A toy company sells flying toys through large retail chains. It wants a foldable camera quadcopter for beginners, who fly it indoors and on calm days, watch its live picture on a phone and carry it home in a small box. The chains renew their orders each year and return whatever fails early. Worn or broken propellers and drive parts must therefore be replaceable with a small screwdriver, and the battery must come out without any tool.

It will be bumped, landed badly and handled by children. It needs no seal against rain. The camera must look ahead and straight down. The craft must notice obstacles on all four sides. It charges from the USB leads that families already own.

The maker is a plastics moulder with a hand assembly hall. Its toolroom allows at most one moving slide in a mould. Its assemblers work with screwdrivers and simple presses, and its few solderers work apart from the final line.

| Need | Target or limit |
|---|---|
| Yearly volume | 100,000 |
| Flying mass, with battery | 137 g |
| Flight on one charge, hovering | 10 min |
| Supply, and power in hover | 3.7 V, at most 24 W |
| Lift that each propeller's mounting must bear | 0.6 N upward |
| Ready to fly, over the propellers | at most 320 × 320 × 80 mm |
| Folded, propellers on | at most 200 × 170 × 80 mm |
| Camera tilt in flight | level to 90° down |
| Obstacle sensing | ahead, astern, left and right |
| Charging | micro-USB, 5 V, within 4 h |
| Blocked propeller | power cut within 0.5 s |

The designer's answer:

**1. What flight asks of each rotor**

At 137 g each rotor hovers on 34 g of thrust. Steering is done only by changing the four speeds, so thrust must be left over. I aim at 52 g a rotor, 208 g in all. The mountings are checked at 0.6 N.

Ten minutes at 24 W is 4 Wh. One 3.7 V, 1.2 Ah cell holds 4.4 Wh, so the power limit and the flight time press equally hard.

**2. Large, slow propellers**

Ideal hover power is inversely proportional to propeller diameter. I take two-bladed propellers of 127 mm. At 5,400 rpm each lifts about 38 g for 5 mN·m, in all 4 × 0.005 × 565 = 11.3 W at the shafts. Half the diameter would double that to about 23 W before any motor loss, and would break the 24 W limit.

The rotors stand at (±77, −70) and (±76, 70) mm from the centre. Neighbours are at least 140 mm apart, so the discs clear each other by nearly 13 mm. The span is about 281 × 267 mm.

Children will handle the craft, so the blades may not run bare. That need is missed: the model still lacks the four guards for the arms' clip windows, and they must be tested and put in every box before release. Still to be worked out are a catch that holds in a bump and lets go for folding, a frame that rises some 20 mm from the window to the blades and stays clear of them when it is struck, and room for two guards in the 13 mm between neighbouring discs. Their mass has still to be worked into hover power and flight time; by the estimate in section 10, the 24 W limit leaves about 6 g for all four.

**3. Brushed motors with one gear stage**

- *Brushless motors* would last longer, but each needs a three-phase driver. A brushed motor needs one transistor and a diode.
- *Direct drive* fails on torque. An 8.5 × 20 mm coreless motor gives 0.69 mN·m an ampere. Full thrust takes about 6.8 mN·m, so 9.9 A, and the motor draws only 3.7 / 0.43 = 8.6 A when blocked.
- *One stage of 9:56 teeth*, module 0.4, gives 6.2:1 at 13 mm centres. At 2 A it delivers 0.69 × 2 × 6.2 = 8.6 mN·m before losses of about a fifth.

Speed is the tighter limit. At 2 A the motor turns at (3.7 − 0.86) / 0.00069 = 4,116 rad/s, or 39,300 rpm. Full thrust at 6,300 rpm needs 39,200. The shared cut-off, still to be added (section 10), takes 8 × 0.005 = 0.04 V, so below 3.74 V at the cell, full thrust fades, and sooner by the losses in shunts and leads, still to be worked out.

The gear is acetal and runs dry on the motor's brass pinion. It overlaps the motor, so it must come off before the motor can. It therefore slides on a flat of the shaft and is held by a clip. The 1.96 mm shaft is hardened 420 steel in two sintered bronze bushes. Lift pulls the gear's hub up against the lower bush through a nylon washer.

**4. Arms that fold around the shell screws**

Fixed arms cannot meet the folded size: with the blades turned lengthwise the craft stays about 267 mm long, and turned crosswise 281 mm wide. Front arms fold back by 90°, rear arms forward by 125°. The folded pods then clear each other by about 1 mm at their screw lugs, and blades turned parallel pass each other. Folded size is about 175 × 148 mm.

A separate steel hinge pin would add four pieces and their fits. Instead each arm turns on a hollow 6 mm post of the lower shell, and a shell screw runs up through it. The arm has 0.22 mm of play on the post.

The rotor's reaction turns every arm toward folded, so a catch must hold it open. A leaf moulded under the upper shell's roof presses on one flank of a cam when the arm is open and on the other when it is folded. It also pushes the arm across its play onto the stop.

The arm's beam is an ABS channel, 9.6 wide and 8 high, with diagonal ribs against twisting. Lift of 0.6 N at 40 mm gives 24 N·mm. The two 1.2 mm side walls alone have 2 × 1.2 × 8² / 6 = 25.6 mm³, so the stress is 0.9 MPa. Rough landings decide this part, not flight.

**5. A battery that slides out of the tail**

A cell under a screwed lid would need a tool. The cased pack slides 80 mm along rails that close in before its socket meets two blades. A thumb latch on the case catches a window in the belly. A key on the lid stops an upside-down pack at the mouth.

With all motors at their limit the cell gives 12.5 A. The blades are rated at 15 A, the cell at 25 × 1.2 = 30 A. The charger sits in the case, behind a partition, with its micro-USB socket in the side.

**6. Camera and obstacle sensing**

The camera housing turns on two trunnions dropped into open bearings, which one clamp closes. A 2 g servo drives one trunnion. The camera weighs about 3 g, so at 8.5 mm it asks for 0.25 mN·m. The servo gives 8 and peaks at 20, which leaves plenty for friction and the flex. A Wi-Fi module sends the picture to the phone; its range is untested.

Four infrared emitters look out of a turret on the roof. One receiver serves them all, and its own 5 mm lens is the dome. A sleeve shuts the emitters' light out.

**7. Leads that survive folding**

Each motor's pair runs down a duct in the tower, along the beam above a cover, and up through a slot beside the hinge. A collar keeps it off the post and a small fork guides it. Folding slackens the pair. Every lead that comes to the flight board from another piece ends in a plug, so the final line does no soldering. The leads of the lamps, the turret's board and the battery pack are soldered beforehand. The turret and lamp leads have loops, so they can be plugged in with the upper shell standing alongside.

**8. Making**

- *Shells, arms, covers, housings, battery case:* injection-moulded ABS. Shell and arm walls are about 1 mm with draft. Most side openings lie across the parting, so that the two mould halves form them. Only the upper shell (lamp pockets) and the arm (a window for a clip-on guard) use the one permitted slide.
- *Propellers:* moulded polypropylene, in two hands.
- *Gears and propeller adapters:* moulded acetal. The adapter is moulded over the shaft's end.
- *Shafts:* cold formed from wire, hardened, ground.
- *Bushes:* pressed and sintered bronze. They sit on six narrow ribs that crush, so the tube is not stretched.
- *Boards:* FR4, delivered populated. *Pads:* die-cut foam.
- *Bought:* motors with pinion and plug, servo, camera and video modules, cell, connectors, switch, LEDs, receiver, washers, clips and 42 tapping screws in two sizes.

**9. Assembly and service**

1. Press the bushes and motor into each arm. Add shaft, washer, gear and clip, then the wire cover and pod cover.
2. Build the camera with its servo, the turret, and the battery pack, whose lid is welded by ultrasound. A welder is no simple press: the maker must agree to one, or the lid needs screws.
3. Fit lamps and turret to the upper shell.
4. Into the lower shell go the video module, camera, clamp, arms and flight board. Plug in the leads.
5. Close the shells with eight screws from below.
6. Screw on the propellers, A and B on opposite diagonals, and slide in the battery.

A propeller comes off with one screw. Three screws open a pod to reach the gear, and the motor behind it. A new motor brings its own leads, so for it the wire cover must come off and the shells must be opened too. The screws and clip need only a small screwdriver; the pressed motor must be tried with one. A worn bush takes a new arm.

**10. Check against the brief**

| Target | Verdict |
|---|---|
| 100,000 a year | Not shown: cavities and cycle times for 400,000 arms, and hands for 4.2 million screws, must be worked out |
| 137 g | **Missed:** estimated at 53 body + 52 arms + 16 propellers + 3 camera + 33 battery = 157 g, without guards |
| 10 min | To be tested: 1.2 Ah / 5.8 A = 12.4 min to a flat cell at 152 g, and 1.2 / 6.5 = 11.1 min at 163 g |
| 3.7 V, 24 W | To be tested: 3.7 × 5.8 = 21.5 W by estimate, for a lift of 4 × 38 = 152 g, so 22.6 W at 157 g |
| 0.6 N on each propeller | To be tested from hub to hinge; the arm's side walls see 0.9 MPa |
| 320 × 320 × 80 mm | Met: 281 × 267 × 72 |
| 200 × 170 × 80 mm folded | Met: about 175 × 148 × 72, blades turned parallel and guards unclipped |
| Tilt 0 to 90° | Met: the housing reaches 6.6 mm behind its axis, the bay 8.6 |
| Four-way sensing | Met in layout; range to be tested, and echoes from the blades, which turn at the emitters' height |
| Charging in 4 h | To be tested: 1.2 / 0.45 = 2.7 h plus the final taper |
| Blocked propeller, 0.5 s | To be tested: each motor is held to 3 A, and all stop after 0.2 s at that limit |
| Handled by children | **Missed:** the blades run bare (section 2) |

Trade-offs and open points:

- The extra mass cuts the thrust reserve from 1.5 to 208 / 157 = 1.3. The walls are already thin and a smaller cell would shorten the flight, so I need your answer before the moulds are cut: may the craft weigh up to 163 g, guards included? Hover power grows with mass to the power 1.5, so by estimate 24 W carries no more than 152 × (24 / 21.5)^(2/3), or about 163 g.
- The rear catches press an open arm onto its stop with an estimated 11 mN·m, against 6.8 at full thrust and 10 at the current limit. They let go only at about 50, but an arm that leaves its stop would shake, and ABS relaxes under steady load. The leaf's preload of 0.18 mm must be raised to outlast that, and this thin margin must be tested.
- The arm's first resonance is estimated at 165 Hz. That clears the rotor's turning rate, but the two blades pass at 180 Hz in hover and 210 at full thrust. The arm must become over (210 / 165)² = 1.6 times as stiff, and vibration needs a test.
- A hard flat drop can still break an arm. This stays open: tell me the drop it must survive, and the beam and hinge must be strengthened to suit.
- Folded, the feet stand close together and the craft tips easily.
- If a motor's transistor fails shorted, its propeller runs on, and pulling the battery puts fingers between rear discs 25 mm apart. A second transistor on the flight board, of 5 mΩ, must therefore feed all four motors; it isn't in the model yet. It must open when the craft is switched off, or when a motor draws current that the controller didn't ask for. It must be tested before release, with each motor's own transistor shorted in turn.

design.py (build123d, millimetres) builds the pieces and their assembly, and ends with product, the parts list, where each made piece names the folder of its shop programs. Its other words: bodies: what moves as one, the first standing still; joins: how the copies of a body hold; joints: a tree, each at 0 in the pose drawn; after: joints that move first; holds_by: the pair that keeps a setting, or hand, or load; stops: copies that meet at the end of a range; couples: gears, screws, belts and cables; followers: pushed along until they touch; cables: drawn only; order: each copy with the way it comes from, and how far; show: about six seconds of the product at work; comes_out: pulls right out; limbs: a latch, tab or flap that bends as part of its piece; yearly: how many are made in a year; spec: the ratings, loads, sizes and flows of such a product; drives: what moves each axis; balances: it walks, flies, swims or balances. Part 1 of 3:

FILE: design.py
"""Foldable camera quadcopter with four geared brushed rotors, a tilting camera and an infrared turret.

The nose points to -y. Shells and arms are modelled at their height above the floor.
"""
import functools
import math

from build123d import *


# ---------------------------------------------------------------- mouldings and screws
WALL, RIB, BOX_WALL = 0.95, 1.05, 1.2  # shells and arms, their ribs, and the small housings
DRAFT, RIB_DRAFT, SHUT_DRAFT = 1.0, 0.6, 3
BIG, BIG_PILOT, BIG_CLEAR, BIG_BOSS, BIG_WELL = 1.7, 1.35, 1.9, 3.6, 3.5  # tapping screw 1.7
SMALL, SMALL_PILOT, SMALL_CLEAR, SMALL_BOSS, SMALL_WELL = 1.4, 1.1, 1.6, 3.0, 2.9  # tapping screw 1.4
PRESS, SEAT_PLAY, SEAT_RIBS = 0.07, 0.16, 6  # on the diameter: a pressed part is tight on its seat's ribs, and clear of the wall between them

# ---------------------------------------------------------------- axes
ARM_LENGTH = 40  # fold axis to rotor axis
FRONT_ROTOR, FRONT_ANGLE, FRONT_FOLD = (77, -70), -26, 90  # the front arms fold back
REAR_ROTOR, REAR_ANGLE, REAR_FOLD = (76, 70), 33, -125  # the rear arms fold forward into the waist
PIVOT_Y, PIVOT_Z, TILT = -52.5, 32.5, 90

# ---------------------------------------------------------------- body
BELLY, SEAM = 23.4, 39
FLOOR = BELLY + WALL
HOOD_HALF, WAIST_HALF = 30, 24
NOSE = [(12, -71.8), (HOOD_HALF, -59.2)]
HOOD_PLAN = [*NOSE, (HOOD_HALF, -16.5), (18, -6.7)]
HOOD = [  # y, height of the crown, then (x, z) from the valley over the wing to the side
    (-74, 46.7, (11.8, 46.4), (16, 45.8), (21, 44.6), (26, 43.5), (31, 42)),
    (-63, 50.2, (13.3, 49.2), (17, 49.5), (22, 49.8), (26.5, 48.6), (31, 44.5)),
    (-52, 52.7, (15, 51.6), (18.5, 53.3), (23, 54.9), (27.5, 52.7), (31, 47)),
    (-41, 54.5, (16.8, 53.3), (19.8, 55), (24, 56.5), (28, 54.2), (31, 48.3)),
    (-30, 55.8, (18.3, 54.5), (21, 55.7), (24.5, 56.7), (28.3, 54.5), (31, 49)),
    (-19, 56.6, (19.6, 55.2), (22, 55.6), (25, 55.7), (28.3, 53.6), (31, 49)),
    (-8, 56.8, (20.5, 55.2), (22.5, 54.8), (25, 54), (28.3, 52), (31, 48)),
    (3, 56.6, (21, 54.8), (23, 54), (25, 52.8), (28.3, 50.5), (31, 47))]
SPINE = [  # y, foot of the flank (x, z), its top (x, z), height of the crown
    (-12, (20.6, 51.6), (17.4, 55.2), 56.2), (17, (16.6, 51), (14.3, 55.2), 55.9),
    (41, (14.5, 51.6), (11.6, 54.3), 54.8), (52, (13, 48), (10, 49.4), 49.9)]
WAIST_KNEE, WAIST_LEDGE, WAIST_Y = 42, (20, 47.4), (-15, 34)
TAIL = [(22.3, 62), (19, 65.5)]
DECK_PLAN = [(14, 15.5), (23.7, 30.6), *TAIL]
DECK_EDGE, DECK_BEVEL, DECK_CROWN = 47, (49.3, 2.4), (50.4, 5)  # height, and how far in from the side
HULL_FRONT, HULL_KNEE = -58.3, 28.6
HULL_PLAN = [(28.3, HULL_FRONT), (HOOD_HALF, -56), (HOOD_HALF, -16.5), (WAIST_HALF, -11.6), (WAIST_HALF, 30.4), *TAIL]
BELLY_PLAN = [(25.2, -53.4), (26.3, -51.9), (26.3, -17.8), (20.6, -13.1), (20.6, 30.4), (19.4, 63.8), (18, 65.3)]  # aft of the wings
FRONT_SHOULDER = [(27.5, -60.4), (34, -58.7), (40.8, -61.2), (47.2, -59.4), (50, -53.5), (49, -46.3), (26, -31.5), (26, -52)]
REAR_SHOULDER = [(20, 27.2), (49, 44.3), (51.2, 50.3), (46.8, 56.6), (41, 58.7), (20, 50)]
SHOULDERS = [(FRONT_SHOULDER, 32.5), (REAR_SHOULDER, 27.6)]  # plan, and the x at which its root steps up
SHOULDER_HAUNCH = [(27.6, [(28.6, -55.3), (29, -55.3), (29, -35), (28.6, -35)]), (32, [(28.6, -58.2), (32.6, -57.4), (32.6, -36.4), (28.6, -33.8)])]  # facets under a front shoulder's root: height, plan
SHOULDER_BOTTOM, SHOULDER_EDGE, SHOULDER_TOP, ROOT_STEP = 32.6, 45.2, 47, 1
FORK, WINDOW_CORNER = (34.5, 42.7), 1.2
POST_D, POST_SOCKET, POST_SEAT, POST_TOP = 6, 40.3, 39.1, 42.7  # hollow posts that join the shells
HINGE_PLAY, SOCKET_PLAY, LEAD_IN = 0.22, 0.25, 0.4  # on the diameter: arm on its post, boss in its socket; and their chamfers
COLLAR_R, COLLAR_TOP = 4, 45.4  # the arm's root runs on up to the roof, and keeps the leads off the post
STOP_RIB, STOP_SILL = (3.4, 10, 4.6, 6.9), (-1, 11, 1, 9)
GUIDE_AT, GUIDE_SLOT, GUIDE_THICK = 6, 1.1, 1.3  # fork for the motor's leads on the folded stop
SHELL_SCREWS = [(23.5, -32), (27.5, 44)]  # besides those in the hinges
LAMP_PLAN = [(13.4, -71.5), (16.3, -63), (20.6, -55.8), (23.8, -53.2), (26.3, -55.2), (27.2, -61.5)]
LAMP_GROOVE, LAMP_BEAD, LAMP_SCOOP = (0.6, 0.4), 0.9, 0.9  # groove: width and depth
LED_X, LED_Z, LED_SEAT, LED_TUBE = 20.5, 42.9, -63.6, 5
BUMPER = [  # x, top, how far it stands ahead of the hood, seam between the shells, lower edge
    (12, 47.1, 2.4, 42.4, 40.4), (16.5, 47.5, 2.4, 39.8, 37.8), (24, 48.6, 2.4, 39.3, 37.3), (28.5, 48.3, 1.3, SEAM, 37.1)]
CHIN_ROOT = 37.9  # where the underside of the nose meets the hull
LED_POCKET, POCKET_DEPTH = [(16.2, 41.7), (18.5, 40.8), (24.5, 40.8), (24.5, 45), (19, 45.1), (16.2, 43.4)], 1.3
LED_BACKING = [(14.8, -71.8), (15.9, -68.4), (19.8, -65.6), (21.2, LED_SEAT + 0.06), (23.4, LED_SEAT + 0.06), (25.2, -62), (26.6, -63.3)]
TAIL_SLOT, TAIL_BEND = [(-15.5, 54.4), (-12.5, 58.8), (12.5, 58.8), (15.5, 54.4)], 6
TAIL_LED = (0, 58.3, 43.2)
BAY_HALF, BAY_BACK = 11.4, -43.9  # the camera's bay
CHEEK_IN = [(-61.5, SEAM), (-61.3, 26.5), (-56, 19.8), (-54.8, 19.8), (-48, 24), (-48, SEAM)]
CHEEK_OUT = [(-58, SEAM), (-57.8, 28.7), (-53.1, 23.7), (-52.1, 23.7), (-48, 24), (-48, SEAM)]
CHEEK_X = (13.8, 16.8)
FOOT, FOOT_X = [(-52.4, 24.2), (-51.8, 18.8), (-51, 18), (-48, 18), (-46.6, 18.8), (-43, 24.2)], 25
VENTS = [(x, -17) for x in (-14, -11, 11, 14)]
SPRUE_HOLE = 4.5  # vent in the middle of the belly, where the sprue is drilled out

# ---------------------------------------------------------------- arm
BEAM_HALF, BEAM_BOTTOM, BEAM_TOP, BEAM_CHAMFER, BEAM_BLEND = 4.8, 34.6, 42.6, 0.7, 1.5
LEAD_ROOM, LEAD_SLOT, BRACE_X = 37.4, (5.7, 1.9), (6.6, 16.4)  # the leads run under the braces, and out by a slot (outer radius, half width)
CAM_R, CAM_HEIGHT, DETENT_R, DETENT_CLIMB = 5.6, 2, 1, 0.18
TAKE_UP, PRELOAD = 0.28, 0.18  # the finger's nose first pushes the arm across its play, onto the post and the stop; the preload is what is left
FINGER_WIDTH, FINGER_TIP, FINGER_ROOT, FINGER_BACK = 6.4, 1.05, 2, 7
POD_R, POD_END, POD_CORNER = 13.6, 20.7, (22.5, 7.3)
POD_BOTTOM, POD_WAIST, POD_DECK, POD_TOP = 28.5, 39.3, 46.8, 47.8
POD_WALL, POD_BLEND, WINDOW_HALF, WINDOW_TOP = 1.02, 1, 11, 42.2
LUG_R, LUG_ANGLE, LUG_D, LUG_HEIGHT, INNER_LUG_X = 13.5, 34, 4.7, 2.6, 20.3
TUBE_D, INNER_TUBE_D, TUBE_BOTTOM, TUBE_TOP, POD_RIBS = 7.6, 7.5, 35, 51, 14
TOWER_D, TOWER_TOP, TOWER_SLOT, TOWER_SILL = 11.6, 57.4, 2.6, 51.4
SLOT_ANGLES, CRUSH_ANGLES, CRUSH, CRUSH_WIDTH = (100, 180, -100), (60, 180, -60), 0.06, 0.5
COVER_X, COVER_SEAT = 11.5, 36.85  # screw of the wire cover
LEG_ROUND, GUSSET_Y, GUSSET, COVER_RIB = 1.2, 3.3, (3.8, 8), 1.3  # gusset: reach and depth
COVER_RIB_TOP, COVER_RIB_DEPTH = 30.8, 1.7  # ribs over and under the pod cover's plate
LEG_TIP, LEG_ROOT = [(3.2, 4), (3.2, 6.8), (1.9, 8.2)], [(5.4, 3.4), (5.4, 8.8), (3.4, 11.3)]  # across, and outward of the rotor

# ---------------------------------------------------------------- rotor drive
MODULE, PINION_TEETH, GEAR_TEETH, SHIFT, BACKLASH = 0.4, 9, 56, 0.4, 0.04
MOTOR_X = ARM_LENGTH - MODULE * (PINION_TEETH + GEAR_TEETH) / 2
MOTOR_D, MOTOR_LENGTH, MOTOR_FACE, MOTOR_SHAFT = 8.5, 20, 35, 1  # coreless motor 8520
PINION_LENGTH, PINION_Z = 3.5, 30.9
GEAR_Z, GEAR_HUB, GEAR_FACE, GEAR_RIM, GEAR_FOOT, GEAR_PLAY = 31.55, (4.6, 2.8), (0.15, 2.35), 9.2, 6.4, 0.04
BUSH_BORE, BUSH_D, BUSH_LENGTH, BUSH_PROUD = 2, 5, 2, 0.1
SHAFT_Z, SHAFT_D, SHAFT_TIP_D, SHAFT_END_D, SHAFT_LENGTH, SHAFT_END, SHAFT_FLAT = 30.2, 1.96, 1.84, 1.7, 27, 5.4, 0.7  # the flat: from the axis
CLIP = (1.5, 4, 0.4)  # DIN 6799: groove, outside, thickness
GROOVES = [(CLIP[0], 0.9, 1.35), (1.4, 25, 25.8)]  # diameter, from, to: for the clip, and to key the adapter on
WASHER = (2.2, 5, 0.3)
ADAPTER_Z, ADAPTER_D, ADAPTER_FLATS, ADAPTER_LENGTH, ADAPTER_FLANGE, ADAPTER_PILOT = 51.15, 4.2, 3.5, 12.5, 0.9, 5.4

# ---------------------------------------------------------------- propeller
HUB_D, HUB_BOTTOM, HUB_TOP, HUB_CAP, PROP_SEAT = 6.4, 52.2, 67.4, (6.4, 3.4, 63.2), 65
PROP_R, BLADE_EDGE, CAMBER = 63.5, 0.75, 0.05  # the edges are blunt, so that the mould fills
BLADE = [  # radius, leading edge (y, z), trailing edge (y, z), thickness
    (2, (2.2, 66.2), (-2.2, 64), 1.4), (9, (5.7, 66.6), (-8.6, 61.2), 1.4), (16, (7.8, 66.8), (-12.9, 58.6), 1.3),
    (23, (8.1, 66.8), (-13.6, 58.1), 1.1), (30, (7.3, 66.7), (-12.3, 59.1), 1.0), (37, (6.5, 66.6), (-11, 60.7), 0.9),
    (44, (5.6, 66.4), (-9.8, 62), 0.9), (51, (4.8, 66.1), (-8.7, 63), 0.8), (58, (3.9, 65.9), (-7.8, 63.8), 0.8),
    (65, (3.1, 65.7), (-7.1, 64.3), 0.8)]

# ---------------------------------------------------------------- turret
TURRET_Y, TURRET_LENGTH, TURRET_WIDTH, TURRET_CONE = 1, 35, 27.4, 4.9
TURRET_SEAT, TURRET_BOTTOM, TURRET_SPLIT, TURRET_EDGE, TURRET_TOP, HEIGHT = 57.1, 58.4, 62.3, 65.5, 69.1, 72
NECK, PORT_BOX, PORT_X, PORT_BORE = (20, 22, 4), 6.6, 17.2, 3.1
RECEIVER_D, RECEIVER_FLANGE, RECEIVER_HEIGHT, BAFFLE_D = 5, 5.8, 8.6, 8.2  # the receiver's own lens is the turret's dome
EMITTER_R, SENSOR_R, SENSOR_Z, THIN_BOARD = 11.4, 11, 60.2, 0.8
CAP_SCREWS, NECK_SCREWS = [(7.3, 5), (-7.3, -5)], [(-7.3, 0), (7.3, 0)]
CAP_HEAD, NECK_HEAD, NECK_FOOT = SENSOR_Z - RIB, 54.3, 55.8  # under the screws' heads, and the foot of the neck's bosses
TURRET_LEAD, SPRUE_Y = (0, 5.6, 8.4, 3.6), -1.5  # middle, length and width of the lead's opening

# ---------------------------------------------------------------- camera
CAMERA_HALF, CAMERA_R, CAMERA_FACE, LENS_D = 10.9, 6.6, -8.5, 7.2
TRUNNION_D, TRUNNION_END, CAMERA_SCREW_X = 5.2, 13.6, 8.3
SERVO_X, SERVO, SERVO_SHAFT, SPLINE_ROOT, SPLINE_TEETH = 14.2, (13, 16, 8.2), 3.4, 2.9, 20
FLEX_TAIL, FLEX_SLOT = 12.5, (-4.3, -2.9)  # the flex's end of 24 ways, pitch 0.5, and the heights of its slot
CLAMP_Z, CLAMP_SCREW = 39.6, (8.5, -41.2)
VIDEO_Y, VIDEO = -28, (24, 20, 0.8)

# ---------------------------------------------------------------- battery and flight board
CASE_HALF, CASE_FRONT, CASE_REAR, CASE_BOTTOM, CASE_SPLIT, CASE_TOP = 16.5, -10.5, 69.5, 24.45, 34, 38.7
CASE_PLAY, CASE_LIFT, CASE_NOSE, KEY_X, KEY = 0.25, 0.1, 0.8, 12, 1.2  # play aside and above, the nose's chamfer, and the key on the lid
LATCH_HALF, LATCH_THICK, LATCH_Y, LATCH_LIFT, LATCH_STOP = 5.5, 1.25, (52.5, 72), 6.3, 1.9
BARB, BARB_HALF, BARB_Y, PAD_RIDGES, PAD_DEPTH = 0.85, 4, 63.2, (66.6, 68.8, 71), 2
CELL, CELL_BOARD, CELL_Y, SWELL, TAPE = (30, 54.5, 9), 4, 23.8, 1, (22, 16, 0.5)  # pouch 903052, with its protection board folded on the front end
POLE_X, PLUG_HALF, PLUG_Z, HEADER_BACK, FUNNEL = 2.5, 5.5, 28, -16, 0.6
CHARGER, CHARGER_Y, CHARGER_Z, CHARGER_SCREWS = (30, 11), 62, 30.5, (-12.4, 8.1)
CHARGER_PADS, CHARGE_LAMP = [(-8.6, y) for y in (3, 0, -3)], (-5.6, -2.4)
BOARD_HALF, BOARD_Y, BOARD_CORNER, BOARD_Z, BOARD_T = 21.6, (-21, 29), 2, 40.6, 0.8
BOARD_SCREWS = [(x, y) for x in (-19, 19) for y in (-18, 26)]
HEADER_Y, SWITCH_Y, BAROMETER, AERIAL = -12, 24, (9.9, -5.3), (19.6, 8)
MOTOR_SOCKETS = [(-12.5, -17.6, 0), (12.5, -17.6, 0), (-12.5, 25.6, 180), (12.5, 25.6, 180)]  # place; turned
MOTOR_PLUG, MOTOR_PITCH = (3.4, 4.2, 1.2), 1.2  # Molex Pico-EZmate, two ways
VIDEO_SOCKET, SERVO_SOCKET, TURRET_SOCKET, LAMP_SOCKET = (-3.6, -17.5), (4.2, -17.5), (0, 6.15), (0, 14.5)
SWITCH_HEIGHT, SWITCH_TRAVEL, PLUNGER_D, BUTTON_D, BUTTON_FLANGE, BUTTON_FLOAT, BUTTON_TOP = 13, 0.25, 3.5, 7, 53, 0.5, 56
LED_PITCH, LEAD_PITCH, HEADER_HOLE = 2.54, 1.27, 1.6  # LEDs and receiver, the turret's lead, the pins of the battery header
EMITTER_LEGS, EMITTER_HOLE, PAD_CORNER = 9.3, 0.9, 1
FOAM, FOAM_WINDOW, FOAM_LID = (11, 10, 2), (5, 4), 1.5


# ================================================================ outlines and drafted solids
def lean(height, draft=DRAFT):
    return abs(height) * math.tan(math.radians(draft))


def polar(radius, angle, centre=(0, 0)):
    return centre[0] + radius * math.cos(math.radians(angle)), centre[1] + radius * math.sin(math.radians(angle))


def both(half):
    """An outline from its half at +x."""
    return [*half, *[(-x, y) for x, y in half[::-1] if x]]


def rect(x0, x1, y0, y1):
    return [(x0, y0), (x1, y0), (x1, y1), (x0, y1)]


def inset(outline, by):
    """The outline with each side moved inward."""
    turn = math.copysign(1, sum(a[0] * b[1] - a[1] * b[0] for a, b in zip(outline, [*outline[1:], outline[0]])))
    moved = []
    for a, b, c in zip([outline[-1], *outline], outline, [*outline[1:], outline[0]]):
        u, v = (Vector(b) - Vector(a)).normalized(), (Vector(c) - Vector(b)).normalized()
        step = (u + v) * (turn * by / (1 + u.dot(v)))
        moved.append((b[0] - step.Y, b[1] + step.X))
    return moved


def ruled(rings):
    return Solid.make_loft([Wire.make_polygon(ring) for ring in rings], ruled=True)


def tiers(outline, *levels):
    """A solid on the outline, through levels (z, how far in)."""
    return ruled([[(x, y, z) for x, y in inset(outline, by)] for z, by in levels])


def slab(outline, z0, z1, draft=RIB_DRAFT):
    """A prism that narrows from z0 to z1."""
    return tiers(outline, (z0, 0), (z1, lean(z1 - z0, draft)))


def pin(at, z0, z1, d, draft=RIB_DRAFT):
    """A round boss or core pin that narrows from z0 to z1."""
    plane = Plane((*at, z0), x_dir=(1, 0, 0), z_dir=(0, 0, z1 - z0))
    if not draft:
        return Solid.make_cylinder(d / 2, abs(z1 - z0), plane)
    return Solid.make_cone(d / 2, d / 2 - lean(z1 - z0, draft), abs(z1 - z0), plane)


def web(profile, thick, draft=DRAFT):
    """A rib in the plane y = 0 on a profile (x, z), thick at the height of the first point and thinner away from it."""
    return ruled([[(x, way * (thick / 2 - lean(z - profile[0][1], draft)), z) for x, z in profile] for way in (-1, 1)])


def chamfered_pin(at, z0, z1, d, draft=RIB_DRAFT, by=LEAD_IN):
    """A pin as above, with its end at z0 chamfered, or flared if by is negative."""
    neck = z0 + math.copysign(abs(by), z1 - z0)
    return rod((*at, z0), (*at, neck), d - 2 * by, d) + pin(at, neck, z1, d, draft)


def rod(start, end, d, end_d=None):
    way = Vector(end) - Vector(start)
    plane = Plane(start, z_dir=way)
    return Solid.make_cone(d / 2, end_d / 2, way.length, plane) if end_d else Solid.make_cylinder(d / 2, way.length, plane)


def ribbed_seat(at, mouth, floor, d):
    """The room of a part that is pressed in. Narrow ribs take the interference and crush, so that the wall isn't stretched."""
    r, neck = (d - PRESS) / 2, mouth + math.copysign(LEAD_IN, floor - mouth)
    rib = slab([(r - 0.05, -0.06), (r + 0.3, -0.4), (r + 0.3, 0.4), (r - 0.05, 0.06)], mouth, floor, 0) - pin((0, 0), mouth, floor, 2 * r, 0)
    seat = pin(at, mouth, floor, d + SEAT_PLAY, 0).cut(*[Pos(*at) * Rot(0, 0, 360 / SEAT_RIBS * k) * rib for k in range(SEAT_RIBS)])
    return seat + rod((*at, mouth), (*at, neck), d + 0.6, d - 0.2)


def brick(x0, x1, y0, y1, z0, z1):
    return Solid.make_box(x1 - x0, y1 - y0, z1 - z0, Plane((x0, y0, z0)))


def paired(*solids):
    """The solids, and their twins at -x."""
    return [*solids, *[s.mirror(Plane.YZ) for s in solids]]


def cut(solids):
    add(solids, mode=Mode.SUBTRACT)


def one(builder):
    (solid,) = builder.part.solids()
    return solid


FRONT_HINGE, REAR_HINGE = polar(-ARM_LENGTH, FRONT_ANGLE, FRONT_ROTOR), polar(-ARM_LENGTH, REAR_ANGLE, REAR_ROTOR)
HINGES = [(FRONT_HINGE, FRONT_ANGLE, FRONT_FOLD), (REAR_HINGE, REAR_ANGLE, REAR_FOLD)]  # those at +x
POSTS = [FRONT_HINGE, REAR_HINGE, *SHELL_SCREWS]
OUTER_LUGS = [polar(LUG_R, a, (ARM_LENGTH, 0)) for a in (LUG_ANGLE, -LUG_ANGLE)]
LUGS = [*[(at, POD_BOTTOM + WALL, POD_BOTTOM + WALL - LUG_HEIGHT) for at in OUTER_LUGS], ((INNER_LUG_X, 0), BEAM_BOTTOM, POD_BOTTOM - 0.2)]  # place, top, bottom
BOARD_TOP = BOARD_Z + BOARD_T
CEILING = SHOULDER_TOP - WALL
RECEIVER_Z = HEIGHT - RECEIVER_HEIGHT
CELL_Z = CASE_BOTTOM + WALL + TAPE[2]
FLAT_LENGTH = GEAR_Z + GEAR_HUB[1] - SHAFT_Z
NOSE_AT = 180 - FRONT_FOLD / 2  # where the detent's nose stands, from the open arm
NOSE_REST = CAM_R + DETENT_R - DETENT_CLIMB  # radius of its centre, on the cam's ramp
NOSE_SPLAY = (abs(REAR_FOLD) - FRONT_FOLD) / 2  # a rear finger has a second nose, for its longer swing


def nose_y(x):
    (x0, y0), (x1, y1) = NOSE
    return y0 + max(abs(x) - x0, 0) * (y1 - y0) / (x1 - x0)


# ================================================================ the skin of the body
@functools.cache
def hood(wall=0):
    """The bonnet and its two wings, as a solid whose top lies wall under the skin."""
    sections = []
    for k, (y, crown, *side) in enumerate(HOOD):
        before, after = HOOD[max(k - 1, 0)], HOOD[min(k + 1, len(HOOD) - 1)]
        right, nose_up = [], (after[1] - before[1]) / (after[0] - before[0])
        for i, (x, z) in enumerate(side):
            a, b = side[max(i - 1, 0)], side[min(i + 1, len(side) - 1)]
            across, along = (b[1] - a[1]) / (b[0] - a[0]), (after[2 + i][1] - before[2 + i][1]) / (after[0] - before[0])
            right.append(Vector(x, y, z - wall * (0.04 + math.hypot(1, across, along))))
        left = [Vector(-p.X, y, p.Z) for p in right]
        foot, other_foot = Vector(right[-1].X, y, BELLY), Vector(left[-1].X, y, BELLY)
        sections.append(Wire([
            Edge.make_spline(right[::-1]), Edge.make_three_point_arc(right[0], (0, y, crown - wall * math.hypot(1, nose_up)), left[0]), Edge.make_spline(left),
            Edge.make_line(left[-1], other_foot), Edge.make_line(other_foot, foot), Edge.make_line(foot, right[-1])]))
    return Solid.make_loft(sections)


def hood_sides(wall=0):
    return slab(inset(both(HOOD_PLAN), wall), SEAM - wall, 60)


def lengthwise(rows, wall):
    """A solid along y, through half sections (x, z) that stand on the seam."""
    return ruled([[(x, y, z) for x, z in inset(both([(half[0][0] + lean(half[0][1] - SEAM), SEAM - 2 * wall), *half]), wall)] for y, half in rows])


def root_step(x, z, up):
    """What is taken off a shoulder outside its thicker root; z is the face that is left."""
    return ruled([[(x - 2 * ROOT_STEP, y, z + 2 * up * ROOT_STEP), (x + 2 * ROOT_STEP, y, z), (60, y, z), (60, y, z + 5 * up), (x - 2 * ROOT_STEP, y, z + 5 * up)] for y in (-70, 70)])


def across_nose(section, wall=0, up=1):
    """A solid across the nose. section(edge, face, top, seam, low) gives (y, z) from the y of the hood's edge and of the bumper's face, and its three heights."""
    rings = []
    for k, (x, top, proud, seam, low) in enumerate(BUMPER):
        at_end = k == len(BUMPER) - 1
        points = section(nose_y(x - wall * at_end), nose_y(x - wall * at_end) - proud, top, seam, low)
        rings.append([(x - at_end * (wall + up * (z - SEAM) * lean(1)), y, z) for y, z in points])
    return ruled([*[[(-x, y, z) for x, y, z in ring] for ring in rings[::-1]], *rings])


def bumper(wall=0):
    """The upper shell's part of the nose, or with wall its room."""
    skin = BOX_WALL * wall / WALL
    return across_nose(lambda edge, face, top, seam, low: [
        (edge + 1 + 2 * wall, top - wall), (edge - 0.9 + skin / 2, top - 0.15 - wall), (face + 0.1 + skin, top - 2.6 - wall / 3),
        (face + skin, seam - wall), (edge + 1 + 2 * wall, seam - wall)], wall)


def under_bumper():
    """All that lies under the seam, where it rises over the camera."""
    return across_nose(lambda edge, face, top, seam, low: [(-120, seam), (HULL_FRONT, seam), (HULL_FRONT + 0.3, SEAM - 2), (-120, SEAM - 2)], up=0)


def chin(wall=0):
    """The lower shell's part of the nose, or with wall its room. It ends short of the camera, which drops in behind it."""
    skin, back = BOX_WALL * wall / WALL, HULL_FRONT + 0.4 + wall
    solid = across_nose(lambda edge, face, top, seam, low: [
        (face + skin, seam + wall), (face + 1.2 + skin / 2, low + wall), (back, min(low - 0.3, CHIN_ROOT) + wall), (back, seam + wall)], wall, up=-1)
    if wall:
        return solid - brick(-50, 50, HULL_FRONT, 0, BELLY, SEAM)
    return solid - slab(rect(-BAY_HALF, BAY_HALF, CHEEK_IN[0][0], BAY_BACK), SEAM + 6, SEAM - 6, -RIB_DRAFT)


@functools.cache
def upper_body(wall=0):
    """The upper shell as a solid, or with wall the room in it."""
    base = SEAM - wall
    with BuildPart() as body:
        add(hood(wall) & hood_sides(wall))
        add(lengthwise([(y + wall * (k == 0) - wall * (k == len(SPINE) - 1), [foot, top, (0, crown)]) for k, (y, foot, top, crown) in enumerate(SPINE)], 1.08 * wall))
        add(lengthwise([(y, [(WAIST_HALF - lean(WAIST_KNEE - SEAM), WAIST_KNEE), WAIST_LEDGE]) for y in (WAIST_Y[0] + wall, WAIST_Y[1] - wall)], wall))
        add(tiers(both(DECK_PLAN), (base, wall), (DECK_EDGE - 0.4 * wall, wall + lean(DECK_EDGE - SEAM)),
                  (DECK_BEVEL[0] - 0.85 * wall, DECK_BEVEL[1] + 0.55 * wall), (DECK_CROWN[0] - wall, DECK_CROWN[1] + 0.2 * wall)))
        for plan, step in SHOULDERS:
            shoulder = tiers(plan, (base, wall), (SHOULDER_EDGE - 0.3 * wall, wall + lean(SHOULDER_EDGE - SEAM)), (SHOULDER_TOP + ROOT_STEP - wall, 1.8 + 0.65 * wall))
            add(paired(shoulder - root_step(step - wall / 4, SHOULDER_TOP - wall, 1)))
        add(bumper(wall))
    return one(body)


@functools.cache
def lower_body(wall=0):
    """The lower shell as a solid, or with wall the room in it."""
    top = SEAM + wall
    with BuildPart() as body:
        levels = [(BELLY_PLAN, 0.6 * wall, BELLY + wall), (HULL_PLAN, wall + lean(SEAM - HULL_KNEE), HULL_KNEE + 0.35 * wall), (HULL_PLAN, wall, top)]
        add(ruled([[(x, y, z) for x, y in inset(both(plan), by)] for plan, by, z in levels]))
        for plan, step in SHOULDERS:
            bottom = SHOULDER_BOTTOM + wall
            add(paired(tiers(plan, (top, wall), (bottom - ROOT_STEP, wall + lean(SEAM - bottom + ROOT_STEP))) - root_step(step - wall / 4, bottom, -1)))
        if wall:
            add(paired(slab(rect(BAY_HALF, CHEEK_X[0] + 0.3, CHEEK_IN[0][0] + 1.3, PIVOT_Y), top, HULL_KNEE)))
        else:
            add(paired(ruled([[(x - lean(SEAM - z), y, z) for y, z in side] for x, side in ((BAY_HALF - 1, CHEEK_IN), (CHEEK_X[0], CHEEK_IN), (CHEEK_X[1], CHEEK_OUT))])))
            add(paired(Pos(FOOT_X, 0) * Rot(0, 0, 90) * web(FOOT, 2.5, 3)))
            add(paired(ruled([[(x, y, z) for x, y in ring] for z, ring in SHOULDER_HAUNCH])))
        cut(slab(rect(-BAY_HALF - wall, BAY_HALF + wall, -70, BAY_BACK + wall), top + 1, BELLY - 5, -RIB_DRAFT))
    return one(body)


def fork_window(hinge, angle, fold, z):
    """The window that an arm sweeps in its shoulder, from the fork's face at z to the seam. Its square edge stops the open arm; its inboard corners are round."""
    way, up, reach, half = math.copysign(1, fold), math.copysign(1, SEAM - z), 18, BEAM_HALF + 0.03
    corner = polar(half / math.cos(math.radians(90 - abs(fold) / 2)), fold / 2 + 180)
    swept = [corner, (reach, -way * half), polar(reach * 1.3, fold / 2), polar(half, fold + way * 90, polar(reach, fold))]
    with BuildPart() as end:
        with BuildSketch(Plane.YZ.offset(half)) as section:
            Polygon((0, z), (way * (half + WINDOW_CORNER), z), (way * (half + WINDOW_CORNER + lean(SEAM + up - z, SHUT_DRAFT)), SEAM + up), (0, SEAM + up), align=None)
            fillet(section.vertices().sort_by_distance((way * half, z, 0))[0], WINDOW_CORNER)
        extrude(amount=reach - half, dir=(1, 0, 0))
    return Pos(*hinge) * Rot(0, 0, angle) * (slab(swept, z, SEAM + up, -SHUT_DRAFT) + Rot(0, 0, fold) * one(end))


def folded_stop(hinge, angle, fold):
    """The rib that the folded arm meets. Its inner end rises as a fork, through which the motor's leads slide."""
    inner, outer, top = GUIDE_AT - GUIDE_SLOT / 2, GUIDE_AT + GUIDE_SLOT / 2, COLLAR_TOP - 0.3
    profile = [(inner - RIB - 0.2, SHOULDER_BOTTOM + 0.6), (16, SHOULDER_BOTTOM + 0.6), (16, SEAM - 0.2), (outer + RIB + 0.1, SEAM - 0.2), (outer + RIB, top), (outer + 0.1, top),
               (outer, FORK[1] + 0.1), (inner, FORK[1] + 0.1), (inner - 0.1, top), (inner - RIB, top)]
    return Pos(*hinge) * Rot(0, 0, angle + fold) * Pos(0, math.copysign(BEAM_HALF + GUIDE_THICK / 2, fold)) * web(profile, GUIDE_THICK, RIB_DRAFT)


def at_open_stop(hinge, angle, fold, outline, z0, z1):
    """A rib by the edge of the window that the open arm bears on; the outline runs along the arm and out toward that edge."""
    return Pos(*hinge) * Rot(0, 0, angle) * slab([(x, -math.copysign(y, fold)) for x, y in outline], z0, z1, -RIB_DRAFT)


def led_pocket(mouth=1):
    """The recess round a front LED, the tube that stands in it, and the tube's bore; mouth: how far they run on ahead of the bumper's face."""
    face = lambda x: nose_y(x) - BUMPER[1][2]
    recess = ruled([[(x, face(x) + y, z) for x, z in inset(LED_POCKET, -lean(y - POCKET_DEPTH, 2))] for y in (-mouth, POCKET_DEPTH)])
    seat, front = (LED_X, LED_SEAT + 0.1, LED_Z), (LED_X, face(LED_POCKET[0][0]) - mouth, LED_Z)
    reach = seat[1] - front[1]
    return recess, rod(seat, front, LED_TUBE, LED_TUBE - 2 * lean(reach)), rod(seat, front, PORT_BORE, PORT_BORE + 2 * lean(reach, RIB_DRAFT))


def lamp_prism(grow, z0=SEAM - 1):
    """The teardrop of a headlamp, run on past the nose."""
    first, *arch, last = inset(LAMP_PLAN, -grow)
    curve = Edge.make_spline([(*p, z0) for p in (first, *arch, last)])
    return Solid.extrude(Face(Wire([curve, Edge.make_line((*last, z0), (*first, z0))])), (0, 0, 22))


def detent_finger(hinge, angle, fold):
    """A tapered leaf that hangs from a shoulder's roof. Its nose presses on one ramp of the arm's cam when open, and on the other when folded; it holds 40 to 90 mN m."""
    tip, root, way = BEAM_BOTTOM - 0.2, CEILING + 0.4, math.copysign(1, fold)
    leaf = ruled([[(x, y, z) for x, y in inset(rect(FINGER_BACK - thick, FINGER_BACK, -FINGER_WIDTH / 2, FINGER_WIDTH / 2), -lean(z - tip, RIB_DRAFT))]
                  for z, thick in ((tip, FINGER_TIP), (root, FINGER_ROOT - 2 * lean(root - tip, RIB_DRAFT)))])
    for splay in (NOSE_SPLAY, -NOSE_SPLAY) if abs(fold) > FRONT_FOLD else (NOSE_SPLAY,):
        centre = polar(NOSE_REST - TAKE_UP - PRELOAD, way * splay)
        leaf += chamfered_pin(centre, tip, root, 2 * DETENT_R - 0.02, -RIB_DRAFT, 0.45) & brick(0, FINGER_BACK - 0.3, -4, 4, tip - 1, root + 1)
    return Pos(*hinge) * Rot(0, 0, finger_angle(angle, fold)) * leaf


def finger_angle(angle, fold):
    return angle - math.copysign(NOSE_AT + (-NOSE_SPLAY if abs(fold) > FRONT_FOLD else NOSE_SPLAY), fold)


def turret_lead_outline(y=0, grow=0):
    x0, y0, length, width = TURRET_LEAD
    return inset(rect(x0 - length / 2, x0 + length / 2, y + y0 - width / 2, y + y0 + width / 2), -grow)


def tail_slot():
    with BuildPart() as slot:
        with BuildSketch(Plane.XY.offset(DECK_CROWN[0] - WALL - 0.6)):
            with BuildLine():
                FilletPolyline(*TAIL_SLOT, radius=TAIL_BEND)
                offset(amount=1, side=Side.RIGHT)
            make_face()
        extrude(amount=3, dir=(0, 0, 1))
    return one(slot)


def key_notch():
    """Lets in the key on the battery's lid."""
    return slab(rect(KEY_X - 0.6, KEY_X + KEY + 0.6, TAIL[1][1] - 2, TAIL[1][1] + 2), CASE_TOP + KEY + 0.3, SEAM - 1, -SHUT_DRAFT)


# ================================================================ body pieces
@functools.cache
def make_upper_shell():
    with BuildPart() as shell:
        add(upper_body())
        with BuildSketch(Plane.XY.offset(TURRET_SEAT)):  # flat seat of the turret
            with Locations((0, TURRET_Y)):
                RectangleRounded(NECK[0] + 1, NECK[1] + 1, NECK[2] + 0.5)
        extrude(amount=-2)
        cut(upper_body(WALL))
        under_skin = upper_body(WALL / 2)
        add(paired(*[at_open_stop(*hinge, rect(*STOP_RIB), SEAM, SHOULDER_TOP) & under_skin for hinge in HINGES]))  # backs the arm's stop
        # headlamps: the wall is thicker under them; a groove round each teardrop, a scoop inside its bead, and the LED's pocket below
        add(paired((lamp_prism(LAMP_GROOVE[0]) & under_skin) - hood(WALL + LAMP_SCOOP), slab(LED_BACKING, LED_Z + 8, SEAM) & under_skin))
        recess, tube, bore = led_pocket()
        groove = (lamp_prism(0) - lamp_prism(-LAMP_GROOVE[0]) - hood(LAMP_GROOVE[1])) & hood_sides(LAMP_GROOVE[1])
        cut(paired(groove, (lamp_prism(-LAMP_GROOVE[0] - LAMP_BEAD) - hood(LAMP_SCOOP)) & hood_sides(WALL + 0.1), *(recess - tube).solids(), bore))
        # openings for the arms, the chin and the battery's key
        cut([*paired(*[fork_window(*hinge, FORK[1]) for hinge in HINGES]), under_bumper(), key_notch()])
        # bosses, thrust pads and detent fingers
        bosses = [chamfered_pin(at, POST_SOCKET, 58, BIG_BOSS, -RIB_DRAFT) & under_skin for at in SHELL_SCREWS]
        for hinge in HINGES:
            bosses += [pin(hinge[0], COLLAR_TOP + 0.1, CEILING + 0.4, 2 * COLLAR_R + 0.4, 0), chamfered_pin(hinge[0], POST_SOCKET, CEILING, BIG_BOSS, -RIB_DRAFT), detent_finger(*hinge)]
        # ribs that hold the battery down, with a lead-in
        hold = [(46, 58), (46.3, CASE_TOP + CASE_LIFT), (62, CASE_TOP + CASE_LIFT), (TAIL[1][1] - 0.5, SEAM + 0.2), (TAIL[1][1] - 0.5, 58)]
        bosses.append(Pos(8.5, 0) * Rot(0, 0, 90) * web(hold, WALL + 2 * lean(58 - SEAM, RIB_DRAFT), RIB_DRAFT) & under_skin)
        add(paired(*bosses))
        cut(paired(*[pin(at, POST_SOCKET, CEILING, BIG_PILOT, 0) for at in POSTS]))
        # turret: screw pads and the keyed opening for its lead
        spots = [(x, y + TURRET_Y) for x, y in NECK_SCREWS]
        add([pin(at, NECK_HEAD, TURRET_SEAT - 0.5, SMALL_BOSS + 2.2, 0) for at in spots])
        cut([pin(at, 52, 58, SMALL_CLEAR, 0) + pin(at, NECK_FOOT - 0.1, 58, SMALL_BOSS + 0.2, 0) for at in spots])
        cut(slab(turret_lead_outline(TURRET_Y, BOX_WALL + 0.1), 52, 58, 0))
        # guide of the power button
        add(pin((0, SWITCH_Y), BUTTON_FLANGE, 55, BUTTON_D + 2.7, 0))
        cut(chamfered_pin((0, SWITCH_Y), BUTTON_FLANGE, 58, BUTTON_D + 0.5, 0, -LEAD_IN))
        # slot of the tail lamp, and its holder under it
        add(pin(TAIL_LED[:2], TAIL_LED[2] + 1, DECK_CROWN[0] - 0.5, 5.1, -RIB_DRAFT))
        cut(pin(TAIL_LED[:2], TAIL_LED[2], DECK_CROWN[0] - WALL, PORT_BORE + 0.12))
        cut(tail_slot())
    return one(shell)


def hollow_post(at, base, top):
    return pin(at, base, top, POST_D + 2 * lean(FORK[0] - base, RIB_DRAFT))


def post_socket(at, top):
    """Takes a boss of the upper shell, which seats on its floor."""
    return chamfered_pin(at, top, POST_SOCKET, BIG_BOSS + SOCKET_PLAY + 2 * lean(top - POST_SOCKET, RIB_DRAFT), RIB_DRAFT, -0.3)


def trunnion_slot():
    """The open bearing of the camera, through both cheeks."""
    r = TRUNNION_D / 2 + 0.12
    with BuildPart() as slot:
        with BuildSketch(Plane.YZ):
            with Locations((PIVOT_Y, PIVOT_Z)):
                Circle(r)
                Polygon((-r, 0), (r, 0), (r + lean(8, SHUT_DRAFT), 8), (-r - lean(8, SHUT_DRAFT), 8), align=None)
        extrude(amount=TRUNNION_END, both=True)
    return one(slot)


def flex_notch():
    return slab(rect(-4, 4, BAY_BACK - 1, BAY_BACK + 2), SEAM + 1, SEAM - 2, SHUT_DRAFT)


def battery_mouth():
    return slab(rect(-CASE_HALF - CASE_PLAY, CASE_HALF + CASE_PLAY, 56, 70), FLOOR, SEAM + 1, -SHUT_DRAFT)


def screw_wells():
    return paired(*[pin(at, POST_SEAT, BELLY - 1, BIG_WELL, -RIB_DRAFT) for at in POSTS])


def latch_window():
    return rect(-BARB_HALF - 0.4, BARB_HALF + 0.4, BARB_Y - 4.5, BARB_Y + 0.2)


def vent_outlines():
    return [rect(x - 0.7, x + 0.7, y - 4, y + 4) for x, y in VENTS]


@functools.cache
def lower_moulding():
    rail = CASE_HALF + CASE_PLAY
    servo_front, servo_bottom = PIVOT_Y - SERVO[2] / 2, PIVOT_Z - SERVO[2] / 2
    with BuildPart() as shell:
        add([lower_body(), chin()])
        cut([lower_body(WALL), chin(WALL)])
        within = lower_body(WALL / 2).fuse(brick(-55, 55, -70, 70, SEAM - 1, 50))
        for outline, top in ((STOP_RIB, SEAM), (STOP_SILL, FORK[0] - 0.1)):  # back the arm's stop, and tie it to the post
            add(paired(*[at_open_stop(*hinge, rect(*outline), top, SHOULDER_BOTTOM) & lower_body(WALL / 2) for hinge in HINGES]))
        cut(paired(*[fork_window(*hinge, FORK[0]) for hinge in HINGES]))
        add(paired(*[folded_stop(*hinge) & lower_body(WALL / 2).fuse(pin(hinge[0], SEAM, CEILING, 4 * GUIDE_AT, 0)) for hinge in HINGES]))
        # battery bay: mouth, rails that close in before the blades meet, end stops with the bracket behind the header, and the latch's window
        cut(battery_mouth())
        snug = CASE_HALF - 0.02
        add(paired(slab([(snug, CASE_FRONT - 1), (rail + RIB, CASE_FRONT - 1), (rail + RIB, 63), (rail + 0.1, 63), (rail, 60), (rail, CASE_FRONT + 14), (snug, CASE_FRONT + 9)], FLOOR - 0.2, FLOOR + 3),
                   slab(rect(PLUG_HALF + 0.5, rail + 0.5, CASE_FRONT - 1.1, CASE_FRONT - 0.03), FLOOR - 0.2, FLOOR + 2.9)))
        bracket = both([(PLUG_HALF + 0.2 + RIB, HEADER_BACK - 1.25), (PLUG_HALF + 0.2 + RIB, CASE_FRONT - 0.3), (PLUG_HALF + 0.2, CASE_FRONT - 0.3), (PLUG_HALF + 0.2, HEADER_BACK - 0.1)])
        add(slab(bracket, FLOOR - 0.2, PLUG_Z + 4))
        cut([slab(outline, BELLY - 1, FLOOR + 0.1, 0) for outline in (latch_window(), *vent_outlines())])
        # posts for the arms and the shell screws
        posts = [(at, BELLY, POST_TOP) for at in SHELL_SCREWS] + [(at, SHOULDER_BOTTOM + 0.5, COLLAR_TOP - 0.1) for at, _, _ in HINGES]
        add(paired(*[hollow_post(*post) & within for post in posts], *[pin(at, SHOULDER_BOTTOM + 0.5, FORK[0], 2 * BEAM_HALF, 0) for at, _, _ in HINGES]))
        cut([*screw_wells(), *paired(*[post_socket(at, top) for at, _, top in posts])])
        cut(paired(*[pin(at, POST_SEAT, POST_SOCKET, BIG_CLEAR, 0) for at in POSTS]))
        # bosses of the flight board and the camera clamp
        spots = [*[(at, BOARD_Z) for at in BOARD_SCREWS], *[((way * CLAMP_SCREW[0], CLAMP_SCREW[1]), CLAMP_Z) for way in (-1, 1)]]
        add([pin(at, top, FLOOR - 0.2, BIG_BOSS, -RIB_DRAFT) for at, top in spots])
        add(paired(slab(rect(CLAMP_SCREW[0] - 1.3, CLAMP_SCREW[0] + 1.3, BAY_BACK + WALL / 2, CLAMP_SCREW[1]), SEAM, FLOOR - 0.2, -RIB_DRAFT)))
        cut([pin(at, top, top - 7, BIG_PILOT, 0) for at, top in spots])
        # camera bearings, the notch for its flex, and the cradle of the servo
        cut([trunnion_slot(), flex_notch()])
        for x in (SERVO_X + 3, SERVO_X + 8):
            add(slab(rect(x, x + RIB, PIVOT_Y, servo_front + SERVO[1] + 2.5), PIVOT_Z, FLOOR - 0.2, -RIB_DRAFT))
        add(slab(rect(SERVO_X + SERVO[0] + 0.25, HOOD_HALF - WALL / 2, PIVOT_Y + 5, PIVOT_Y + 5 + RIB), PIVOT_Z, FLOOR - 0.2, -RIB_DRAFT) & within)  # its end stop
        cut(slab(rect(SERVO_X, SERVO_X + SERVO[0], PIVOT_Y - 1, servo_front + SERVO[1] + 0.25), servo_bottom, PIVOT_Z + 1, -RIB_DRAFT))
        # the hull's sides run on across the shoulders' mouths
        for line in (((HOOD_HALF, -56), (HOOD_HALF, -33)), ((WAIST_HALF, 30.4), (22.85, 52))):
            add(paired(slab([*[(x - 0.15, y) for x, y in line], *[(x - 0.15 - WALL, y) for x, y in line[::-1]]], SEAM - 0.2, BELLY, -RIB_DRAFT) & within))
        # lips that line up the upper shell
        for x, y in ((HOOD_HALF, -22), (WAIST_HALF, 8)):
            add(paired(slab(rect(x - 2.1, x - 1.1, y - 4, y + 4), SEAM + 1.3, BELLY, -RIB_DRAFT).fuse(
                brick(x - 1.5, x - 0.5, y - 4, y + 4, BELLY, SEAM)) & within))
    return one(shell)


def make_lower_shell():
    with BuildPart() as shell:
        add(lower_moulding())
        cut(pin((0, 0), BELLY - 1, FLOOR + 1, SPRUE_HOLE, 0))
    return one(shell)


def make_power_button():
    """A cap that is pressed on the switch's plunger; its flange keeps it under the shell."""
    flange, r = BUTTON_FLANGE - BUTTON_FLOAT, BUTTON_D / 2
    foot = flange - BOX_WALL
    with BuildPart() as button:
        with BuildSketch(Plane.XZ):
            Polygon((0, foot), (r + 0.9, foot), (r + 0.9, flange), (r, flange), (r - 0.05, BUTTON_TOP - LEAD_IN), (r - 0.05 - LEAD_IN, BUTTON_TOP), (0, BUTTON_TOP), align=None)
        revolve(axis=Axis.Z)
        cut(ribbed_seat((0, 0), foot, BOARD_TOP + SWITCH_HEIGHT, PLUNGER_D))
    return one(button)


# ================================================================ arm pieces
def pod_plan(by=0):
    """The pod's outline: the round of the main gear, two tangents and a shallow end."""
    x, y = POD_CORNER
    touch = polar(POD_R, math.degrees(math.atan2(y, x - ARM_LENGTH) - math.acos(POD_R / math.hypot(y, x - ARM_LENGTH))), (ARM_LENGTH, 0))
    other = (touch[0], -touch[1])
    with BuildSketch() as plan:
        with BuildLine():
            ThreePointArc(other, (ARM_LENGTH + POD_R, 0), touch)
            Line(touch, (x, y))
            ThreePointArc((x, y), (POD_END, 0), (x, -y))
            Line((x, -y), other)
        make_face()
        if by:
            offset(amount=-by, kind=Kind.INTERSECTION)
        else:
            fillet(plan.vertices().group_by(Axis.X)[0], POD_BLEND)
    return plan.sketch


@functools.cache
def pod_room():
    with BuildPart() as room:
        extrude(Pos(0, 0, POD_BOTTOM - 1) * pod_plan(POD_WALL), amount=POD_DECK - WALL - POD_BOTTOM + 1, taper=0.75)
    return one(room)


def pod_window():
    return ruled([[(x, y, z) for y, z in inset(rect(-WINDOW_HALF, WINDOW_HALF, POD_WAIST, WINDOW_TOP), -lean(x - ARM_LENGTH - 8, RIB_DRAFT))] for x in (ARM_LENGTH + 4, ARM_LENGTH + 40)])


def motor_bore():
    """The room of the 8520 motor, its shoulder, and the room for its leads over it."""
    top = MOTOR_FACE + MOTOR_LENGTH
    return pin((MOTOR_X, 0), top, LEAD_ROOM - 1, MOTOR_D + 0.15, -RIB_DRAFT) + pin((MOTOR_X, 0), top, TOWER_TOP - WALL, MOTOR_D - 1.2)


def tower_slots():
    """Three cooling slots with round sills; the duct of the leads is the fourth."""
    r = TOWER_SLOT / 2
    with BuildPart() as slot:
        with BuildSketch(Plane.YZ.offset(2)):
            with Locations((0, TOWER_SILL + r)):
                Circle(r)
                Polygon((-r, 0), (r, 0), (r + lean(6, SHUT_DRAFT), 6), (-r - lean(6, SHUT_DRAFT), 6), align=None)
        extrude(amount=4.2)
        split(bisect_by=Plane((3, 0, TOWER_TOP), z_dir=(1, 0, lean(1, 2 * SHUT_DRAFT))))
    return [Pos(MOTOR_X, 0) * Rot(0, 0, a) * slot.part for a in SLOT_ANGLES]


def crush_ribs():
    """Three ribs with a lead-in, which centre the motor's can and let air past it; a shoulder and the pod cover's ledge hold it endwise."""
    r, top = (MOTOR_D - CRUSH) / 2, MOTOR_FACE + MOTOR_LENGTH + 0.2
    rib = web([(r + 0.6, LEAD_ROOM), (r + 0.25, LEAD_ROOM), (r, LEAD_ROOM + 0.7), (r, top), (r + 0.6, top)], CRUSH_WIDTH, -RIB_DRAFT)
    return [Pos(MOTOR_X, 0) * Rot(0, 0, a) * rib for a in CRUSH_ANGLES]

def lug_ribs():
    """The screw bosses of the pod cover, run on inside the pod up to its deck."""
    return [pin(at, LUGS[0][1], POD_DECK - 0.5, SMALL_BOSS, -RIB_DRAFT) for at in OUTER_LUGS]


def lead_duct(top):
    bottom, knee, back = LEAD_ROOM - 1, TUBE_TOP - 0.3, MOTOR_X + MOTOR_D / 2 + 1.8
    levels = [(bottom, back), (knee, back - lean(knee - bottom)), (top, back - lean(knee - bottom) - lean(top - knee, SHUT_DRAFT))]
    return ruled([[(x, y, z) for x, y in rect(MOTOR_X + 3, end, lean(z - bottom, RIB_DRAFT) - TOWER_SLOT / 2, TOWER_SLOT / 2 - lean(z - bottom, RIB_DRAFT))] for z, end in levels])


def bridge_pocket():
    """Cores out the bridge between the motor's tower and the shaft's tube."""
    return slab(rect(MOTOR_X + 7.2, ARM_LENGTH - TUBE_D / 2, -TOWER_SLOT / 2, TOWER_SLOT / 2), POD_DECK - WALL - 0.5, TUBE_TOP - 1.3)


def beam_blend():
    """Flares the beam's sides and top into the pod."""
    rings = []
    for x, grow in ((POD_END - 0.9, 0), (POD_END + BEAM_BLEND, BEAM_BLEND)):
        half, top, bevel = BEAM_HALF + grow, BEAM_TOP + grow, BEAM_CHAMFER
        side = half - lean(top - BEAM_BOTTOM, RIB_DRAFT)
        rings.append([(x, y, z) for y, z in both([(half, BEAM_BOTTOM), (side, top - bevel), (side - bevel, top)])])
    return ruled(rings)


def braces(half):
    """Diagonal ribs in the channel, which keep the beam from twisting."""
    ribs = []
    for a, b in (((BRACE_X[0], half), (BRACE_X[1], -half)), ((BRACE_X[1], half), (INNER_LUG_X, 0))):
        rib = slab(rect(0, math.dist(a, b), -WALL / 2, WALL / 2), LEAD_ROOM, BEAM_TOP - WALL / 2, -RIB_DRAFT)
        ribs.append(Pos(*a) * Rot(0, 0, math.degrees(math.atan2(b[1] - a[1], b[0] - a[0]))) * rib)
    return [*ribs, *[rib.mirror(Plane.XZ) for rib in ribs]]


def root_wall():
    return pin((0, 0), BEAM_BOTTOM - 2, BEAM_TOP + 1, 2 * COLLAR_R + 0.1, -RIB_DRAFT)


def lead_slot():
    """The way out of the arm's top, which the motor's plug passes."""
    with BuildPart() as slot:
        with BuildSketch(Plane.XY.offset(BEAM_TOP - 2)):
            RectangleRounded(2 * LEAD_SLOT[0], 2 * LEAD_SLOT[1], 0.4)
        extrude(amount=3)
        split(bisect_by=Plane.YZ)
        cut(root_wall())
    return one(slot)


@functools.cache
def make_arm():
    rotor, motor = (ARM_LENGTH, 0), (MOTOR_X, 0)
    inner_half = BEAM_HALF - BOX_WALL
    with BuildPart() as arm:
        # pod, drafted both ways from its waist, with a sunk deck
        extrude(Pos(0, 0, POD_WAIST) * pod_plan(), amount=POD_TOP - POD_WAIST, taper=RIB_DRAFT)
        chamfer(arm.edges().group_by(Axis.Z)[-1], 0.55)
        add(extrude(Pos(0, 0, POD_WAIST) * pod_plan(), amount=POD_WAIST - POD_BOTTOM, taper=RIB_DRAFT, mode=Mode.PRIVATE).mirror(Plane.XY.offset(POD_WAIST)))
        extrude(Pos(0, 0, POD_DECK + 2) * pod_plan(POD_WALL + 0.2), amount=2, dir=(0, 0, -1), taper=2, mode=Mode.SUBTRACT)
        # beam with its round root
        with BuildPart(mode=Mode.PRIVATE) as beam:
            with BuildSketch(Plane.XY.offset(BEAM_BOTTOM)):
                Circle(BEAM_HALF)
                Rectangle(POD_CORNER[0], 2 * BEAM_HALF, align=(Align.MIN, Align.CENTER))
            extrude(amount=BEAM_TOP - BEAM_BOTTOM, taper=RIB_DRAFT)
            chamfer(beam.edges().group_by(Axis.Z)[-1], BEAM_CHAMFER)
        add([beam.part, beam_blend(), pin((0, 0), BEAM_TOP - 1, COLLAR_TOP, 2 * COLLAR_R + 0.1)])
        # cam of the detent: one lobe with a flank for open and a flank for folded, the same for either hand and either end
        with BuildSketch(Plane.XY.offset(BEAM_BOTTOM)):
            Circle(CAM_R)
            Rectangle(2 * CAM_R, 2 * (polar(NOSE_REST, NOSE_AT)[1] - DETENT_R), align=(Align.MAX, Align.CENTER), mode=Mode.INTERSECT)
        extrude(amount=CAM_HEIGHT)
        # room for the gears and the channel for the leads
        cut(pod_room())
        haunch = [(POD_END + x, y) for x, y in ((0.5, -7), (3.6, -7), (2.3, -inner_half), (2.3, inner_half), (3.6, 7), (0.5, 7))]  # where the beam's walls bear on the pod
        add(slab(haunch, BEAM_BOTTOM, POD_DECK - 0.5, -RIB_DRAFT) & pod_room())
        channel = slab([(x, y) for y, x in both([(LEAD_SLOT[1] + 0.2, COLLAR_R - 0.8), (inner_half, BRACE_X[0]), (inner_half, POD_END - 0.1)])], BEAM_BOTTOM - 1, BEAM_TOP - WALL)
        cut([channel - root_wall(), slab(rect(POD_END - 3, POD_END + 3, -inner_half, inner_half), POD_BOTTOM - 1, LEAD_ROOM), lead_slot()])
        cut(chamfered_pin((0, 0), BEAM_BOTTOM, COLLAR_TOP, POST_D + HINGE_PLAY - 2 * lean(BEAM_BOTTOM + LEAD_IN - FORK[0], RIB_DRAFT), RIB_DRAFT, -LEAD_IN))
        add(braces(inner_half + 0.1))
        add(pin((COVER_X, 0), COVER_SEAT, BEAM_TOP - 0.5, SMALL_BOSS, -RIB_DRAFT))
        cut(pin((COVER_X, 0), COVER_SEAT, BEAM_TOP - WALL, SMALL_PILOT))
        # motor tower, shaft tube and the ribs that stay it, which are as thick as a wall
        tower = pin(motor, POD_DECK - 0.5, TOWER_TOP - 0.9, TOWER_D, 2) + pin(motor, TOWER_TOP - 0.9, TOWER_TOP, TOWER_D - 2 * lean(TOWER_TOP - 0.4 - POD_DECK, 2), 45)
        add([tower, pin(motor, POD_DECK - 0.5, LEAD_ROOM, TOWER_D - 0.4)])
        add([chamfered_pin(rotor, TUBE_TOP, POD_DECK - 0.5, TUBE_D + 0.1, -RIB_DRAFT, 0.5), pin(rotor, POD_DECK - 0.5, TUBE_BOTTOM, INNER_TUBE_D)])
        fin = web([(3, POD_DECK - 0.3), (POD_R - 1, POD_DECK - 0.3), (POD_R - 1, POD_DECK + 0.4), (3, TUBE_TOP - 0.6)], RIB, RIB_DRAFT)
        add([Pos(*rotor) * Rot(0, 0, 360 / POD_RIBS * k) * fin for k in range(-5, 6)])
        bridge = rect(MOTOR_X + 4, ARM_LENGTH - 2.8, -TOWER_SLOT / 2 - WALL, TOWER_SLOT / 2 + WALL)
        add([slab(bridge, POD_DECK - 0.5, TUBE_TOP - 0.3), slab(rect(MOTOR_X + 4, MOTOR_X + 7.1, *[p[1] for p in bridge[1:3]]), POD_DECK - 0.5, LEAD_ROOM)])
        cut([motor_bore(), lead_duct(TOWER_TOP + 1), bridge_pocket()])
        add(crush_ribs())
        cut(tower_slots())
        # seats of the bushes
        cut([ribbed_seat(rotor, TUBE_TOP, TUBE_TOP - BUSH_LENGTH, BUSH_D), ribbed_seat(rotor, TUBE_BOTTOM, TUBE_BOTTOM - BUSH_PROUD + BUSH_LENGTH, BUSH_D)])
        cut(pin(rotor, TUBE_BOTTOM, TUBE_TOP, BUSH_D - 0.8))
        # window for the propeller guard, with the catch pin and guide ribs behind it; the guard is an accessory and isn't made here
        add([rib & pod_room() for rib in lug_ribs()])
        cut(pod_window())
        add(pin(polar(POD_R - 3.3, 0, rotor), POD_WAIST - 0.5, POD_DECK - 0.5, 2.6, -RIB_DRAFT))
        add([Pos(*rotor) * Rot(0, 0, a) * slab(rect(POD_R - 5.5, POD_R - 2.2, -RIB / 2, RIB / 2), POD_WAIST - 0.5, POD_DECK - 0.5, -RIB_DRAFT) for a in (-25, 25)])
        # bosses for the pod cover
        add([pin(at, LUGS[0][1], POD_WAIST, SMALL_BOSS, -RIB_DRAFT) for at in OUTER_LUGS])
        add(pin(LUGS[2][0], LUGS[2][1], BEAM_TOP - 0.5, SMALL_BOSS, -RIB_DRAFT))
        cut([pin(at, POD_BOTTOM - 1, top, LUG_D + 0.2, 0) for at, top, _ in LUGS[:2]])
        cut([pin(at, top, top + 5, SMALL_PILOT) for at, top, _ in LUGS])
    return one(arm)
